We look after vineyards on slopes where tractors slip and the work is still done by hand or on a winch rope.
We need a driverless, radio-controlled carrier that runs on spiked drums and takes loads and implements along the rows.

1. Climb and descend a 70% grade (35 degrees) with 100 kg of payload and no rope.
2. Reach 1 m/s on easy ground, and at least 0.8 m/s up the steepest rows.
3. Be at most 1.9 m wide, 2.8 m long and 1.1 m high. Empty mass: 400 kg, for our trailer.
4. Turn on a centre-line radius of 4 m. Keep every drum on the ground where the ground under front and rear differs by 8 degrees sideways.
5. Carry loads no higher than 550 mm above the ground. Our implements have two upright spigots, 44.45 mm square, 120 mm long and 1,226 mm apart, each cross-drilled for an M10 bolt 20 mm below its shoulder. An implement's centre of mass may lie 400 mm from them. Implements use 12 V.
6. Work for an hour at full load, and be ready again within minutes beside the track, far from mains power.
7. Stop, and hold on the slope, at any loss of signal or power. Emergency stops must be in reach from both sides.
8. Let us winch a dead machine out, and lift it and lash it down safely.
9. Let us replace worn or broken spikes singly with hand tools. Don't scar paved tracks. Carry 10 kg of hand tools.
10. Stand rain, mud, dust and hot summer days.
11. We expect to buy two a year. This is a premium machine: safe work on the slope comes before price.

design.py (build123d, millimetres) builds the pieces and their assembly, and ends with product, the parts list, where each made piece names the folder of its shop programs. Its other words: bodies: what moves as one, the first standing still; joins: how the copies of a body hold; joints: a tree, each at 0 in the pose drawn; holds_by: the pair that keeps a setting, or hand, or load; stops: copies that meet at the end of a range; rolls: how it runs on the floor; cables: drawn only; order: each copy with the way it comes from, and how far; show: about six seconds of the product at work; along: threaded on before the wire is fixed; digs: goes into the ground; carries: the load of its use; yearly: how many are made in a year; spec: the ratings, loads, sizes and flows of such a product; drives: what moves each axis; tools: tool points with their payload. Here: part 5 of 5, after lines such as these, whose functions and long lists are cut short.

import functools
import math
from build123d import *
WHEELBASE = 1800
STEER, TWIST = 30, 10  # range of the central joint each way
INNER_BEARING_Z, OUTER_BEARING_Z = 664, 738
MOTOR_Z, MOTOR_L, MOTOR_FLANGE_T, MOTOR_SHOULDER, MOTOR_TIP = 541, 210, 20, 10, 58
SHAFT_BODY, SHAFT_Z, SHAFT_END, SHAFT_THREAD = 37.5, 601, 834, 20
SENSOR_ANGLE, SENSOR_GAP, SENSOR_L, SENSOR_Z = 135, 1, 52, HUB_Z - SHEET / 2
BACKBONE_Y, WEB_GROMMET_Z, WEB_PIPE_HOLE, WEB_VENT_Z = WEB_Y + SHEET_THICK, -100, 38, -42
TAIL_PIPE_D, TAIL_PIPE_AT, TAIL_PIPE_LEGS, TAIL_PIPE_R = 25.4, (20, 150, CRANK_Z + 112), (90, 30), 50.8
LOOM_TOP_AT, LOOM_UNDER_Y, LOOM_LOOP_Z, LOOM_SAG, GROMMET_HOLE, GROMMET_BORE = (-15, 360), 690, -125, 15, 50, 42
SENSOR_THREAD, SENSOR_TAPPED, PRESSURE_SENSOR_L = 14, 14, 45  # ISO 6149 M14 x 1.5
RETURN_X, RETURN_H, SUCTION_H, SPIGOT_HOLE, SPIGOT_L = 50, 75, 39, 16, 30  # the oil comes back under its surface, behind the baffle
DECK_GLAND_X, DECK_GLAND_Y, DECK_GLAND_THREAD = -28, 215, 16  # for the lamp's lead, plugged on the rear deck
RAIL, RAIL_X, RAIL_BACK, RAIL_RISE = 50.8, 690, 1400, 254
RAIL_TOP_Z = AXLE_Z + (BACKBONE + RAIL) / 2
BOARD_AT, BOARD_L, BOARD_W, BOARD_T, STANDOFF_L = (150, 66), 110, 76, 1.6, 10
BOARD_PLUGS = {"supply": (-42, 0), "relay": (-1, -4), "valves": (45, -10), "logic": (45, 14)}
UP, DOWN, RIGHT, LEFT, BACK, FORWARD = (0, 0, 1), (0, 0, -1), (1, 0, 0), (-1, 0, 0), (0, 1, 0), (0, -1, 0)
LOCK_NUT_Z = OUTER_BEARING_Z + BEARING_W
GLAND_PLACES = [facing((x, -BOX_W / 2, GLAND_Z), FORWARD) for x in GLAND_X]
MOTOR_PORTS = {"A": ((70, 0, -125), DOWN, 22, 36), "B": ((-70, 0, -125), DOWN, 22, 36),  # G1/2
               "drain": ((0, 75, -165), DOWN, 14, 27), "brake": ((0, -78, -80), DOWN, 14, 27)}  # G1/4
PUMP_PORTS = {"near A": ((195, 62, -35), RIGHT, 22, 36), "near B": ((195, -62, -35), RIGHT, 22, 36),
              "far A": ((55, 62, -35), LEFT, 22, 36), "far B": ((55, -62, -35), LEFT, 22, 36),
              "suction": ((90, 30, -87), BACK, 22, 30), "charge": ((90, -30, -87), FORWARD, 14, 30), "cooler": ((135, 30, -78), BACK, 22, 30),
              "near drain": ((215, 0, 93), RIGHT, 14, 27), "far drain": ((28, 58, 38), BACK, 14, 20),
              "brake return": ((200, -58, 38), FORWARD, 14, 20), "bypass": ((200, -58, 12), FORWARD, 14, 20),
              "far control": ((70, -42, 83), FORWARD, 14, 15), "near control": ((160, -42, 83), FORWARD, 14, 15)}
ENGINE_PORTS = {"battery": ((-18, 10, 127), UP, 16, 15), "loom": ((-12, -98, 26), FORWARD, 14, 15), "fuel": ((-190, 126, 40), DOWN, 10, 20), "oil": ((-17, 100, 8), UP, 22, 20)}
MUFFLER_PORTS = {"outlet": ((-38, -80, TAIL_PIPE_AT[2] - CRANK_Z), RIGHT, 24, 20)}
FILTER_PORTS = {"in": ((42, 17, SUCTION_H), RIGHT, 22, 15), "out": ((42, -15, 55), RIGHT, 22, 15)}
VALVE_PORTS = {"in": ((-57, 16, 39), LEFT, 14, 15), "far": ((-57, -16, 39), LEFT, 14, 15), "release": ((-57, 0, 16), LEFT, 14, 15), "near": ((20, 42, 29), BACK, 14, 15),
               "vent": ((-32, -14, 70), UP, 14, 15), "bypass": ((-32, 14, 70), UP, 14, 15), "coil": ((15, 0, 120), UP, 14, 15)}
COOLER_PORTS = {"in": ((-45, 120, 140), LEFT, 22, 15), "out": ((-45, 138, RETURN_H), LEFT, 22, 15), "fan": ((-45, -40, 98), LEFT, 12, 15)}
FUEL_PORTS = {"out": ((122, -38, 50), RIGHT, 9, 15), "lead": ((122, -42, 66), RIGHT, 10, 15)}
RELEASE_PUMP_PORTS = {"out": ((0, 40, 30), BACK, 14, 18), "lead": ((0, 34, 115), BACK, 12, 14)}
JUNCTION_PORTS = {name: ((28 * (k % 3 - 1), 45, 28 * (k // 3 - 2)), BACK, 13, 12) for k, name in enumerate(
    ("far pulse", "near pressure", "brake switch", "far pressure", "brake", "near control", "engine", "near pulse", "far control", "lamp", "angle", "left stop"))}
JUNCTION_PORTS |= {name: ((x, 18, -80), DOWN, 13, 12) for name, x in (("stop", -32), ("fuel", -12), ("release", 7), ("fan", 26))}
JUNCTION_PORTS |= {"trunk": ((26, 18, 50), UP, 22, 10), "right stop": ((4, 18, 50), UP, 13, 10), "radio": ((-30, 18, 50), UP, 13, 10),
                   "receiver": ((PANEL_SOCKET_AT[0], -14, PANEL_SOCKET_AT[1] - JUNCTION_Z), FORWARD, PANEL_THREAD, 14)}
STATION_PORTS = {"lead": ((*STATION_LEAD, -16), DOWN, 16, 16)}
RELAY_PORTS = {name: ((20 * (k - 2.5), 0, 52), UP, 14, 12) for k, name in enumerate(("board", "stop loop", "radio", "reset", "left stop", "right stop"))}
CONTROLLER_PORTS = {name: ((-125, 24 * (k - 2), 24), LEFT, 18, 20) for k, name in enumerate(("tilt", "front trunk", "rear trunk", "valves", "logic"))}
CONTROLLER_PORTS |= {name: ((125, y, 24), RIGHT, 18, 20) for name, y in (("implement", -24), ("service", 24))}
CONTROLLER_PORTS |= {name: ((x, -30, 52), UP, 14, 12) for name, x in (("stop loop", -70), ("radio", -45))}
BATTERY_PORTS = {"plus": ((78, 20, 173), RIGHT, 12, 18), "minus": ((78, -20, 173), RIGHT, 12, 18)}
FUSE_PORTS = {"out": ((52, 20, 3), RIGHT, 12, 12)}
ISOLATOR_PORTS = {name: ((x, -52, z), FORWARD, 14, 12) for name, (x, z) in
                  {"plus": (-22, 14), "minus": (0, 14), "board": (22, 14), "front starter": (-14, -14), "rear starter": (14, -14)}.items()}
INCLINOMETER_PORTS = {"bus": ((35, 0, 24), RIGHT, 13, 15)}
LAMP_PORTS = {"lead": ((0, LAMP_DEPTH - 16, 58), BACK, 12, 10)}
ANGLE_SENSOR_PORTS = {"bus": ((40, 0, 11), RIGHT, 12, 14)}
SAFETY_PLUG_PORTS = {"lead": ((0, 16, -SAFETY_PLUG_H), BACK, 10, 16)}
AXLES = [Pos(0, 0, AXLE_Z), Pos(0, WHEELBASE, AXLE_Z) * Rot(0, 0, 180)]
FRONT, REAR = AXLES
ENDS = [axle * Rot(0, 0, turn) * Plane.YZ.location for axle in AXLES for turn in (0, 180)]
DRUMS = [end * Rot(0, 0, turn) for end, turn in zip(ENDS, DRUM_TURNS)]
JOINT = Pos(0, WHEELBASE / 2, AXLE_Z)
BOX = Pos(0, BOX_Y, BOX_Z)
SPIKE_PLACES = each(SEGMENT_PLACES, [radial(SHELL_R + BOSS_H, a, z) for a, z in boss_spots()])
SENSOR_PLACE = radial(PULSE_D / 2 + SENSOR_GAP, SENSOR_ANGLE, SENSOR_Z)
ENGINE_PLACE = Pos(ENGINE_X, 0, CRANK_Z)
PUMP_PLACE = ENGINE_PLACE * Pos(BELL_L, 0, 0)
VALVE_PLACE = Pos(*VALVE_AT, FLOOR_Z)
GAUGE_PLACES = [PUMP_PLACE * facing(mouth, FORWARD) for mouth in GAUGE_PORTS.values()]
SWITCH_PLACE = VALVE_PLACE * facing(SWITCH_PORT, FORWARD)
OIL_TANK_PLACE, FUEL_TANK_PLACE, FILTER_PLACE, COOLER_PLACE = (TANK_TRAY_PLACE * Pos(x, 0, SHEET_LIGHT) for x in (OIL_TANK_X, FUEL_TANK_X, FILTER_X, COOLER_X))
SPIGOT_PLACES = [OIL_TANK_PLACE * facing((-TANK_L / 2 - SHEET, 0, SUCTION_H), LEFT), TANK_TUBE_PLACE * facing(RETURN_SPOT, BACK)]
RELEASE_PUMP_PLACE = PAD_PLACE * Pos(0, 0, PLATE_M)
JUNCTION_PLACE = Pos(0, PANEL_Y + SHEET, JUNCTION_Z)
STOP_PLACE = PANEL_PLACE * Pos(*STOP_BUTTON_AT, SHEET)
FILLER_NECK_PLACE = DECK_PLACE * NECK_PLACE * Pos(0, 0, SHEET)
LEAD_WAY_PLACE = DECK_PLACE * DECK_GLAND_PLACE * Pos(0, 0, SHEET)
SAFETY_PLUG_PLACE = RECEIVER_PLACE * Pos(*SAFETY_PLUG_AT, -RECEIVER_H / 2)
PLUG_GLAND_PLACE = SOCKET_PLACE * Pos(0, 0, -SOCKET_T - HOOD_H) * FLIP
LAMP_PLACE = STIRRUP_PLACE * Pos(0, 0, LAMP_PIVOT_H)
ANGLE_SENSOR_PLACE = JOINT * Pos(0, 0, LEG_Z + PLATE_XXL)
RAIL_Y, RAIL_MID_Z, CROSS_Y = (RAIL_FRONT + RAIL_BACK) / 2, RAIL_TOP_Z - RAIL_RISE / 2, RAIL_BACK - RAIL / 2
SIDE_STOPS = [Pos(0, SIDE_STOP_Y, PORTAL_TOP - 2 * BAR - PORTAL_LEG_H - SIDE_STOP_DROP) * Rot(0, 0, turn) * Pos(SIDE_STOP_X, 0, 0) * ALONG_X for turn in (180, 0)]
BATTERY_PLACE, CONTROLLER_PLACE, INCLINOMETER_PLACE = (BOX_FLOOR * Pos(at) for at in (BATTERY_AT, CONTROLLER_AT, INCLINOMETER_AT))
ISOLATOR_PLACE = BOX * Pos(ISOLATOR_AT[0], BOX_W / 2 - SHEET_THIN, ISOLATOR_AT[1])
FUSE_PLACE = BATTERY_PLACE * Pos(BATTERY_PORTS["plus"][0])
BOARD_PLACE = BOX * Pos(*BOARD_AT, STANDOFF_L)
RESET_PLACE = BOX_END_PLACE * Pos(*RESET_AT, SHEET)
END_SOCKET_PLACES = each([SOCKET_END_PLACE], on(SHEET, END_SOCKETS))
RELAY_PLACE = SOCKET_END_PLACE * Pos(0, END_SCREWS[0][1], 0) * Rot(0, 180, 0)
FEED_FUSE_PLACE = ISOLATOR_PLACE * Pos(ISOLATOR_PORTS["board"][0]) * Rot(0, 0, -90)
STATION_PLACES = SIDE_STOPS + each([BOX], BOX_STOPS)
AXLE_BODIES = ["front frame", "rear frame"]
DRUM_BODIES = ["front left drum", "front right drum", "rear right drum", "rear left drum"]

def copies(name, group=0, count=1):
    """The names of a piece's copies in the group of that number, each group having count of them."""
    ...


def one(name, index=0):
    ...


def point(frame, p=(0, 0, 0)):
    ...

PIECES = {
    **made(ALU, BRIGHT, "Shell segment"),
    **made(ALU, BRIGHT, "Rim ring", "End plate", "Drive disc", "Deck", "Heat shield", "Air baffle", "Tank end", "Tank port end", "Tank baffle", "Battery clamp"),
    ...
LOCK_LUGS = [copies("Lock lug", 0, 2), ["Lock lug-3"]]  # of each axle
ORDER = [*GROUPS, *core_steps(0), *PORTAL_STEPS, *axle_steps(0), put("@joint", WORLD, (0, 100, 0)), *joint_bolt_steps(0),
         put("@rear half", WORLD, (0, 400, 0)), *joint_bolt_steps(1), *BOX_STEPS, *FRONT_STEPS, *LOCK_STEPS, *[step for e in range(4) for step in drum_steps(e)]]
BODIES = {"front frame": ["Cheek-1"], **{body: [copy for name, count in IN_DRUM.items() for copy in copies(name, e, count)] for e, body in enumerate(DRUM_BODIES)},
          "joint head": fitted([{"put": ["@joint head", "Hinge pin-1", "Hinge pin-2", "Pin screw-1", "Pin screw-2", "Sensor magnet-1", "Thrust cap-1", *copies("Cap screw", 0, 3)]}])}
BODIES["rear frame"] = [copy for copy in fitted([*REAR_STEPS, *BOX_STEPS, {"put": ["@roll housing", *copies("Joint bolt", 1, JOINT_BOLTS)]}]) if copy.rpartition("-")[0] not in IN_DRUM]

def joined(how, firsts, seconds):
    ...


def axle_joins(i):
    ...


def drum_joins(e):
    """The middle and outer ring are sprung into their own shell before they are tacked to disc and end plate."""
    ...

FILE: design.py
JOINS = [*axle_joins(0), *axle_joins(1), *[join for e in range(4) for join in drum_joins(e)],
         *joined("weld", ["Yoke plate-1"], [*copies("Yoke leg", 0, 2), "Steering stop-1"]), *[[one("Yoke leg", k), one("Pin bush", k), "press"] for k in (0, 1)],
         *joined("weld", ["Joint head-1"], copies("Stop fork", 0, 2)), ["Hinge pin-1", "Sensor magnet-1", "glue"],
         *joined("weld", ["Roll housing-1"], copies("Stop finger", 0, 2)), *joined("press", ["Roll housing-1"], copies("Journal bush", 0, 2)),
         *joined("rests", ["Lock link-1"], LOCK_LUGS[0]), *joined("rests", copies("Lock pin", 0, 3), ["Lock link-1"]),
         *[join for k in (0, 1) for join in joined("weld", copies("Side rail", k, 2), copies("Upright", k, 2))],
         *[[one("Cross member", level), one("Side rail", 2 * k + level), "weld"] for k in (0, 1) for level in (0, 1)],
         *joined("weld", ["Cross member-1"], ["Rear backbone-1", *copies("Implement socket", 0, 2), *copies("Lashing eye", 1, 2)]), *joined("weld", ["Centre post-1"], ["Rear backbone-1", "Cross member-2"]),
         *joined("weld", ["Portal post-1"], ["Front backbone-1", "Portal top bar-1", "Portal low bar-1"]), *joined("weld", copies("Portal leg", 0, 2), ["Portal top bar-1", "Portal low bar-1"]),
         ["Portal top bar-1", "Wear strip-1", "weld"], *joined("weld", ["Tool rail-1"], copies("Rail lug", 0, 4)),
         *joined("weld", ["Portal low bar-1"], copies("Stop bracket", 0, 2)),
         *[[on_copy, one("Lashing eye", k), "weld"] for on_copy, k in (("Side rail-1", 0), ("Side rail-3", 1), ("Cheek-3", 4), ("Front backbone-1", 5))],
         *joined("weld", ["Carrier post-1"], ["Carrier foot-1", "Carrier spine-1"]), *joined("weld", ["Carrier spine-1"], copies("Carrier rail", 0, 2)),
         *joined("weld", ["Box body-1"], ["Box end-1", "Box socket end-1", *copies("Box ledge", 0, 2), *copies("Box rib", 0, 2)]), ["Box socket end-1", "Box ledge-1", "weld"], ["Box end-1", "Box ledge-2", "weld"],
         ["Box body-1", "Lid gasket-1", "glue"], *joined("press", ["Box body-1"], copies("Clinch nut", 0, 8) + copies("Stand-off", 0, 4))]


# ---------------------------------------------------------------- Hoses and cables
# A cable of several cores is one line; crimped ends, hose clamps and cable ties are left out
def spots(frame, *points):
    return [(frame * Pos(p)).position for p in points]


def leaving(frame, port, run):
    """A port's tip, and the point that lies run further out."""
    return spots(frame, port[0], Vector(port[0]) + Vector(port[1]) * run)


def arriving(frame, port, run):
    return leaving(frame, port, run)[::-1]


def laid(body, corners, d):
    """Points and directions of a line that runs from corner to corner, each rounded at up to five diameters."""
    legs = [b - a for a, b in zip(corners, corners[1:])]
    ways = [leg.normalized() for leg in legs]
    needs = [0, *[math.tan(math.radians(a.get_angle(b)) / 2) for a, b in zip(ways, ways[1:])], 0]
    through = [(corners[0], ways[0])]
    for k in range(1, len(legs)):
        if needs[k] > 1e-3:
            radius = min(5 * d, *[0.98 * legs[j].length / (needs[j] + needs[j + 1]) for j in (k - 1, k)])
            through += [(corners[k] - ways[k - 1] * radius * needs[k], ways[k - 1]), (corners[k] + ways[k] * radius * needs[k], ways[k])]
    through.append((corners[-1], ways[-1]))
    return [[body, [round(v, 2) for v in p], [round(v, 4) for v in w]] for p, w in through]


def line(body, d, *runs, finish="black rubber"):
    return {"d": d, "finish": finish, "through": laid(body, [p for run in runs for p in run], d)}


# Lines from the tank tray to the core: (x, z) under the backbone, beside the centre post, and (x, z) from the middle of the web's grommet
LANES = {"suction": ((38, -103.5), (10, -5)), "return": ((38, -78), (0, 12.5)), "fan": ((-38, -60), (-12, 13)),
         "fuel": ((-35, -108.5), (-7, -13)), "fuel lead": ((-35, -92.5), (-16, -5)), "release": ((-38, -76), (-14, 4.5)), "release lead": ((-29, -67), (-5, 0))}


def under_backbone(axle, name):
    (x, z), (hole_x, hole_z) = LANES[name]
    return spots(axle, (x, 375, z), (hole_x, 240, WEB_GROMMET_Z + hole_z))

def axle_lines(i):
    axle, body, at, lane = AXLES[i], AXLE_BODIES[i], functools.partial(spots, AXLES[i]), functools.partial(under_backbone, AXLES[i])
    near, far = (end * Pos(0, 0, MOTOR_Z) for end in ENDS[2 * i:2 * i + 2])
    sensors = [end * SENSOR_PLACE for end in ENDS[2 * i:2 * i + 2]]
    pump, engine, junction, valve = (axle * p for p in (PUMP_PLACE, ENGINE_PLACE, JUNCTION_PLACE, VALVE_PLACE))
    cooler, oil_filter, fuel, release = (axle * p for p in (COOLER_PLACE, FILTER_PLACE, FUEL_TANK_PLACE, RELEASE_PUMP_PLACE))
    spigot, sensor, gauge = (((0, 0, length), UP) for length in (SPIGOT_L, SENSOR_L, PRESSURE_SENSOR_L))
    hoses = [
        *[line(body, 15, leaving(pump, PUMP_PORTS["near " + p], 30), arriving(near, MOTOR_PORTS[p], 30)) for p in "AB"],
        line(body, 15, leaving(pump, PUMP_PORTS["far A"], 25), at((35, 120, -53), (-65, 120, -53), (-160, 120, -125), (-315, 120, -125)), arriving(far, MOTOR_PORTS["B"], 45)),
        line(body, 15, leaving(pump, PUMP_PORTS["far B"], 25), at((28, -118, -100), (-315, -118, -100)), arriving(far, MOTOR_PORTS["A"], 45)),
        line(body, 18, leaving(axle * SPIGOT_PLACES[0], spigot, 40), arriving(oil_filter, FILTER_PORTS["in"], 40)),
        line(body, 18, leaving(oil_filter, FILTER_PORTS["out"], 106), lane("suction"), at((10, 102, -105)), arriving(pump, PUMP_PORTS["suction"], 72)),
        line(body, 15, leaving(cooler, COOLER_PORTS["in"], 195), at((110, 660, -78), (38, 660, -78)), lane("return"), at((0, 122, -87.5), (90, 122, -78)), arriving(pump, PUMP_PORTS["cooler"], 100)),
        line(body, 18, leaving(cooler, COOLER_PORTS["out"], 100), spots(axle * SPIGOT_PLACES[1], spigot[0])),
        line(body, 9, leaving(pump, PUMP_PORTS["charge"], 74), spots(valve, VALVE_PORTS["in"][0])),
        line(body, 9, leaving(valve, VALVE_PORTS["near"], 78), arriving(near, MOTOR_PORTS["brake"], 45)),
        line(body, 9, leaving(valve, VALVE_PORTS["far"], 573), arriving(far, MOTOR_PORTS["brake"], 70)),
        line(body, 9, leaving(valve, VALVE_PORTS["vent"], 94), arriving(pump, PUMP_PORTS["brake return"], 22)),
        line(body, 9, leaving(valve, VALVE_PORTS["bypass"], 48), arriving(pump, PUMP_PORTS["bypass"], 25)),
        line(body, 9, leaving(release, RELEASE_PUMP_PORTS["out"], 36), at((-38, 610, -76)), lane("release"), at((-14, 165, -95.5), (0, 90, -128), (0, -120, -128)), spots(valve, VALVE_PORTS["release"][0])),
        line(body, 9, leaving(near, MOTOR_PORTS["drain"], 20), arriving(pump, PUMP_PORTS["near drain"], 20)),
        line(body, 9, leaving(far, MOTOR_PORTS["drain"], 60), at((-300, 120, -100), (-190, 120, -100), (-75, 122, 20)), arriving(pump, PUMP_PORTS["far drain"], 64)),
        line(body, 8, leaving(fuel, FUEL_PORTS["out"], 153), lane("fuel"), at((-7, 137, -113), (-90, 137, -100), (-210, 137, -60)), arriving(engine, ENGINE_PORTS["fuel"], 30)),
        line(body, 19, leaving(axle * FILLER_NECK_PLACE, ((0, 0, -45), DOWN), 50), arriving(engine, ENGINE_PORTS["oil"], 110)),
        line(body, 24, leaving(engine, MUFFLER_PORTS["outlet"], 78), at(TAIL_PIPE_AT), finish="stainless steel")]  # lagged flexible pipe
    leads = [
        line(body, 6, leaving(junction, JUNCTION_PORTS["engine"], 20), arriving(engine, ENGINE_PORTS["loom"], 20)),
        line(body, 6, leaving(junction, JUNCTION_PORTS["far control"], 28), at((140, -132, 8)), arriving(pump, PUMP_PORTS["far control"], 40)),
        line(body, 6, leaving(junction, JUNCTION_PORTS["near control"], 28), at((230, -132, -20)), arriving(pump, PUMP_PORTS["near control"], 40)),
        line(body, 6, leaving(junction, JUNCTION_PORTS["brake"], 48), at((90, -112, -40), (200, -150, -40), (290, -160, 30)), arriving(valve, VALVE_PORTS["coil"], 60)),
        line(body, 5, leaving(junction, JUNCTION_PORTS["near pulse"], 44), at((60, -116, 20), (120, -80, 110), (420, -70, 120), (530, -65, 175), (585, -100, 170)), arriving(sensors[0], sensor, 28)),
        line(body, 5, leaving(junction, JUNCTION_PORTS["far pulse"], 26), at((-40, -136, -92), (-310, -136, -92), (-330, -120, 60), (-430, -40, 125), (-530, 65, 175), (-585, 100, 170)), arriving(sensors[1], sensor, 28)),
        line(body, 6, leaving(cooler, COOLER_PORTS["fan"], 15), at((335, 474, -60), (-38, 474, -60)), lane("fan"), at((-12, 110, -87), (5, 50, -112), (26, -20, -114), (26, -187, -114)),
             spots(junction, JUNCTION_PORTS["fan"][0])),
        line(body, 6, leaving(fuel, FUEL_PORTS["lead"], 153), lane("fuel lead"), at((-16, 170, -105), (-26, 120, -100), (-26, 70, -130), (-26, -100, -130), (-12, -187, -130)), spots(junction, JUNCTION_PORTS["fuel"][0])),
        line(body, 5, leaving(release, RELEASE_PUMP_PORTS["lead"], 33), at((-70, 616, -67), (-29, 595, -67)), lane("release lead"), at((-5, 180, -100), (-3, 135, -99), (-6, 105, -99), (-8, 60, -114), (7, -60, -114), (7, -187, -114)),
             spots(junction, JUNCTION_PORTS["release"][0])),
        line(body, 5, leaving(junction, JUNCTION_PORTS["far pressure"], 60), at((60, -104, -12), (90, -115, -6)), arriving(axle * GAUGE_PLACES[0], gauge, 27)),
        line(body, 5, leaving(junction, JUNCTION_PORTS["near pressure"], 38), at((70, -122, -56), (160, -115, -45)), arriving(axle * GAUGE_PLACES[1], gauge, 27)),
        line(body, 5, leaving(junction, JUNCTION_PORTS["brake switch"], 24), at((70, -136, -62), (230, -215, -90)), arriving(axle * SWITCH_PLACE, gauge, 20)),
        line(body, 5, leaving(axle * STOP_PLACE, ((0, 0, -42), DOWN), 18), at((-42, -146, 70), (-42, -148, -108)), arriving(junction, JUNCTION_PORTS["stop"], 36))]
    return hoses + leads


def trunk_in_core(i):
    """All cables pass the exhaust behind its screen, in heat sleeves, along the far cheek."""
    return spots(AXLES[i], (-42, 60, 212), (26, -70, 200), (26, -115, 124)) + arriving(AXLES[i] * JUNCTION_PLACE, JUNCTION_PORTS["trunk"], 66)


def starter_in_core(i):
    return arriving(AXLES[i] * ENGINE_PLACE, ENGINE_PORTS["battery"], 81)


def side_stop_lead(k, z, *corners):
    side = 2 * k - 1
    return line("front frame", 6, leaving(SIDE_STOPS[k], STATION_PORTS["lead"], 20), spots(FRONT, (570 * side, 512, 262), (100 * side, 512, 262), (-45, 470 + 30 * k, z), (-45, 120, z), *corners),
                spots(JUNCTION, JUNCTION_PORTS[("right stop", "left stop")[k]][0]))


def through_gland(k):
    return spots(BOX * GLAND_PLACES[k], (0, 0, -50), (0, 0, 80))


def in_backbone(axle, side):
    """From above a backbone, in at its top, along inside it and out underneath, in corrugated conduit."""
    (top_x, top_y), x = LOOM_TOP_AT, 8 * side
    return spots(axle, (top_x + x, top_y, 100), (top_x + x, top_y, -10), (x, LOOM_UNDER_Y, 10), (x, LOOM_UNDER_Y, LOOM_LOOP_Z), (x, LOOM_UNDER_Y + 100, LOOM_LOOP_Z))


def under_joint(d, side, rear_runs, front_runs):
    """A cable from the box to the front axle, with a loop under the hinge."""
    behind = [p for run in rear_runs for p in run] + in_backbone(REAR, -side)
    ahead = in_backbone(FRONT, side)[::-1] + [p for run in front_runs for p in run]
    loop = ["joint head", point(JOINT, (8 * side, 0, LOOM_LOOP_Z - LOOM_SAG)), list(FORWARD)]
    return {"d": d, "finish": "black rubber", "through": [*laid("rear frame", behind, d), loop, *laid("front frame", ahead, d)]}


def board_plug(name, run):
    return leaving(BOARD_PLACE, ((*BOARD_PLUGS[name], BOARD_T + 14), UP), run)


def isolator_stud(name, run):
    return leaving(ISOLATOR_PLACE, ISOLATOR_PORTS[name], run)


in_box, JUNCTION = functools.partial(spots, BOX), FRONT * JUNCTION_PLACE
LINES = [
    *axle_lines(0), *axle_lines(1),
    line("front frame", 14, leaving(PLUG_GLAND_PLACE, ((0, 0, 26), UP), 42), spots(FRONT, (38, -312, -12)), arriving(JUNCTION, JUNCTION_PORTS["receiver"], 20), finish="#74777e plastic"),
    line("front frame", 5, leaving(SAFETY_PLUG_PLACE, SAFETY_PLUG_PORTS["lead"], 8), spots(FRONT, (-42, -256, 165), (-42, -187, 156), (-42, -187, 100)),
         arriving(JUNCTION, JUNCTION_PORTS["radio"], 14), finish="#74777e plastic"),
    line("front frame", 8, leaving(LAMP_PLACE, LAMP_PORTS["lead"], 30), spots(FRONT * LEAD_WAY_PLACE, (0, 0, 100), (0, 0, -40)),
         spots(FRONT, (DECK_GLAND_X, -125, 232)), arriving(JUNCTION, JUNCTION_PORTS["lamp"], 35)),
    line("front frame", 6, leaving(ANGLE_SENSOR_PLACE, ANGLE_SENSOR_PORTS["bus"], 42), spots(FRONT, (82, 770, 72), (38, 720, 55), (38, 490, 55), (-45, 440, 150), (-45, 410, 226), (-45, 40, 226), (0, -122, 226)),
         arriving(JUNCTION, JUNCTION_PORTS["angle"], 38)),
    side_stop_lead(0, 240, (-45, 20, 240), (4, -187, 240)), side_stop_lead(1, 247, (42, -20, 247), (42, -125, 230), (42, -125, 100), (28, -125, 36)),
    line("rear frame", 14, leaving(CONTROLLER_PLACE, CONTROLLER_PORTS["rear trunk"], 195), through_gland(2), spots(REAR, (-80, 300, 420), (-42, 305, 212)), trunk_in_core(1)),
    line("rear frame", 12, isolator_stud("rear starter", 30), through_gland(1), spots(REAR, (-52, 330, 461), (-42, 330, 190)), starter_in_core(1)),
    under_joint(14, 1, [leaving(CONTROLLER_PLACE, CONTROLLER_PORTS["front trunk"], 155), through_gland(3), spots(REAR, (-120, 360, 461), (-60, 360, 300))],
                [spots(FRONT, (-7, 385, 160), (-42, 345, 212)), trunk_in_core(0)]),
    under_joint(12, -1, [isolator_stud("front starter", 30), through_gland(0), spots(REAR, (-20, 260, 480), (-20, 370, 480))], [spots(FRONT, (-42, 345, 190)), starter_in_core(0)]),
    line("rear frame", 8, leaving(FUSE_PLACE, FUSE_PORTS["out"], 110), isolator_stud("plus", 43)[::-1], finish="red rubber"),
    line("rear frame", 8, leaving(BATTERY_PLACE, BATTERY_PORTS["minus"], 184), isolator_stud("minus", 103)[::-1]),
    line("rear frame", 7, leaving(FEED_FUSE_PLACE, FUSE_PORTS["out"], 30), in_box((108, 1, 110)), board_plug("supply", 70)[::-1]),
    *[line("rear frame", 6, board_plug(name, 45), arriving(CONTROLLER_PLACE, CONTROLLER_PORTS[name], 30)) for name in ("valves", "logic")],
    line("rear frame", 8, leaving(RELAY_PLACE, RELAY_PORTS["board"], 40), in_box((-480, -88, 160), (149, -88, 160)), board_plug("relay", 134)[::-1]),
    line("rear frame", 6, leaving(RELAY_PLACE, RELAY_PORTS["stop loop"], 60), in_box((-460, -76, 172), (250, -76, 172)), arriving(CONTROLLER_PLACE, CONTROLLER_PORTS["stop loop"], 110)),
    line("rear frame", 5, leaving(RELAY_PLACE, RELAY_PORTS["radio"], 80), in_box((-440, -76, 182), (275, -76, 182)), arriving(CONTROLLER_PLACE, CONTROLLER_PORTS["radio"], 122)),
    line("rear frame", 5, leaving(RELAY_PLACE, RELAY_PORTS["reset"], 80), in_box((-440, 80, 182), (450, 80, 182)), arriving(RESET_PLACE, ((0, 0, -42), DOWN), 50)),
    line("rear frame", 6, leaving(RELAY_PLACE, RELAY_PORTS["right stop"], 40), in_box((-550, 85, 155)), arriving(STATION_PLACES[2], STATION_PORTS["lead"], 20)),
    line("rear frame", 6, leaving(RELAY_PLACE, RELAY_PORTS["left stop"], 60), in_box((-460, 80, 172), (585, 80, 172)), arriving(STATION_PLACES[3], STATION_PORTS["lead"], 12)),
    line("rear frame", 5, leaving(INCLINOMETER_PLACE, INCLINOMETER_PORTS["bus"], 15), arriving(CONTROLLER_PLACE, CONTROLLER_PORTS["tilt"], 15)),
    *[line("rear frame", 7, leaving(CONTROLLER_PLACE, CONTROLLER_PORTS[name], 45), in_box((570, y, 100), (450, 105 * s, 150), (-330, 105 * s, 150), (-450, 70 * s, 80)), arriving(place, ((0, 0, -28), DOWN), 60))
      for name, y, s, place in zip(("service", "implement"), (70, -70), (1, -1), END_SOCKET_PLACES)],
]

product = {
    "name": "Spiked-drum carrier for steep vineyards",
    "yearly": 2,
    "pieces": PIECES,
    "bodies": BODIES,
    "joins": JOINS,
    "joints": [
        # No actuator and no brake: the drums' difference in speed folds the frame and their brakes hold it
        {"name": "articulation", "type": "hinge", "on": "front frame", "moves": "joint head", "at": point(JOINT), "axis": list(UP), "range": [-STEER, STEER], "holds_by": "load"},
        # It swings freely, and rests as the ground under the rear drums lies
        {"name": "twist", "type": "hinge", "on": "joint head", "moves": "rear frame", "at": point(JOINT), "axis": list(BACK), "range": [-TWIST, TWIST], "holds_by": "load"},
        *[{"name": body, "type": "hinge", "on": AXLE_BODIES[e // 2], "moves": body, "at": point(ENDS[e], (0, 0, (INNER_BEARING_Z + LOCK_NUT_Z) / 2)), "axis": list(RIGHT)} for e, body in enumerate(DRUM_BODIES)],
    ],
    "stops": [*[{"joint": "articulation", "at": at, "between": ["Joint head-1", "Steering stop-1"]} for at in (-STEER, STEER)],
              *[{"joint": "twist", "at": at, "between": ["Stop finger-1", "Stop fork-1"]} for at in (-TWIST, TWIST)]],
    # 315 cm3 at 85 per cent give 510 N m at 120 bar and 640 N m at the relief valve's 150 bar; 10 l/min give 32 rpm, or 1.2 m/s.
    # The controller reads each circuit's pressure and each engine's speed, and takes the flow back to 3.2 kW of oil an axle, 4.3 kW at the crank:
    # full speed up to 96 bar, 26 rpm at the rated torque, 20 rpm at the peak. If an engine's speed still falls, both axles slow together.
    "drives": [{"joint": body, "by": [one("Drum motor", e), one("Motor shaft", e)], "rated": 510, "peak": 640, "speed": 192, "brake": True} for e, body in enumerate(DRUM_BODIES)],
    "rolls": {"along": list(FORWARD), "wheels": [[body, *copies("Spike", e, len(SPIKE_PLACES))] for e, body in enumerate(DRUM_BODIES)]},
    "digs": copies("Spike", 0, len(DRUMS) * len(SPIKE_PLACES)),
    "tools": [{"on": "Cross member-1", "at": [0, CROSS_Y, RAIL_TOP_Z + RAIL / 2], "payload_kg": 100}],
    "carries": [{"on": ["Side rail-1", "Side rail-3", "Cross member-1"], "newtons": 1000}],
    # Supply: the 12 V 18 Ah battery, charged by the two engines with 15 A each, behind the 60 A main fuse and the two-pole isolator; 18 A at most are drawn while driving.
    #   Starter rail, 12 V, 50 A while one engine cranks: isolator, one 2 x 6 mm2 cable to each engine's starter solenoid, which also brings the charge back.
    #   The safety board is fed by 2 x 4 mm2 behind the 25 A feed fuse on the isolator; its four plugs differ in size.
    #   Logic rail, 12 V, 2.4 A on a 5 A fuse: controller, safety relay, receiver, inclinometer, angle sensor, four pulse sensors, four pressure sensors, lamp and the two end sockets.
    #   Front and rear valve rail, 12 V, 5.1 A each on a 7.5 A fuse and a contact path of the safety relay: the controller's outputs for that axle's
    #   two pump controls (0.8 A each), brake valve (1.5 A) and cooler fan (2 A), or, with its engine standing, for the brake valve and the release pump (2 A).
    #   Engine rail, 12 V, 5 A on a 7.5 A fuse and the third path: both fuel pumps (1.5 A each), injection, ignition, throttles and starter relays.
    # Each axle has one trunk cable from the controller to its junction box; from there a keyed lead runs to each pump control, both pressure sensors, the brake valve,
    # the brake switch, the release pump, the fan, the fuel tank, the engine (with its speed signal), both pulse sensors and the service stop button,
    # and in front also to the receiver, its safety plug, the lamp, the angle sensor and the two side stations.
    # The safety relay has two inputs of two channels each. When either opens, or its channels short together, the pumps centre, the brake valves vent,
    # the springs apply all four brakes, and engines, fuel pumps and release pumps stop.
    #   Stop loop: the four stations and the two service buttons in series. It latches until the reset button is pressed and let go.
    #   Radio: the receiver's two safety contacts. After a radio stop or a lost signal it is restarted from the transmitter, by its start key with the sticks centred.
    # Both brake switches lie in the relay's feedback loop: it closes only with the brakes of both axles applied. If one axle's brakes apply on the move, the controller stops the other.
    # With an engine dead, that axle's release pump frees its brakes and opens its pump's bypass, so that the vehicle can be winched out by an eye.
    # It runs only while a key on the transmitter is held, and feeds through the brake valve: letting go, any stop or a loss of current applies the brakes.
    # CAN runs as a twisted pair in the trunks, ended by 120 ohms in the receiver and in the inclinometer.
    "cables": LINES,
    "order": ORDER,
    "show": [{"move": {"roll": 900}, "seconds": 1.2},
             {"move": {"twist": 4}, "seconds": 0.3}, {"move": {"twist": -4}, "seconds": 0.5}, {"move": {"twist": 0}, "seconds": 0.3},
             {"move": {"roll": 1400, "articulation": STEER}, "seconds": 1}, {"move": {"roll": 2200, "articulation": -STEER}, "seconds": 1.4},
             {"move": {"roll": 2700, "articulation": 0}, "seconds": 0.8}, {"move": {"roll": 3200}, "seconds": 0.8}],
    "spec": {"size": [2 * SHAFT_END, WHEELBASE + 740, 990], "grams": 400000, "volts": 12,
             "loads": [{"joint": "articulation", "newton_metres": 1650}, {"joint": DRUM_BODIES[0], "newton_metres": 640}]},
}
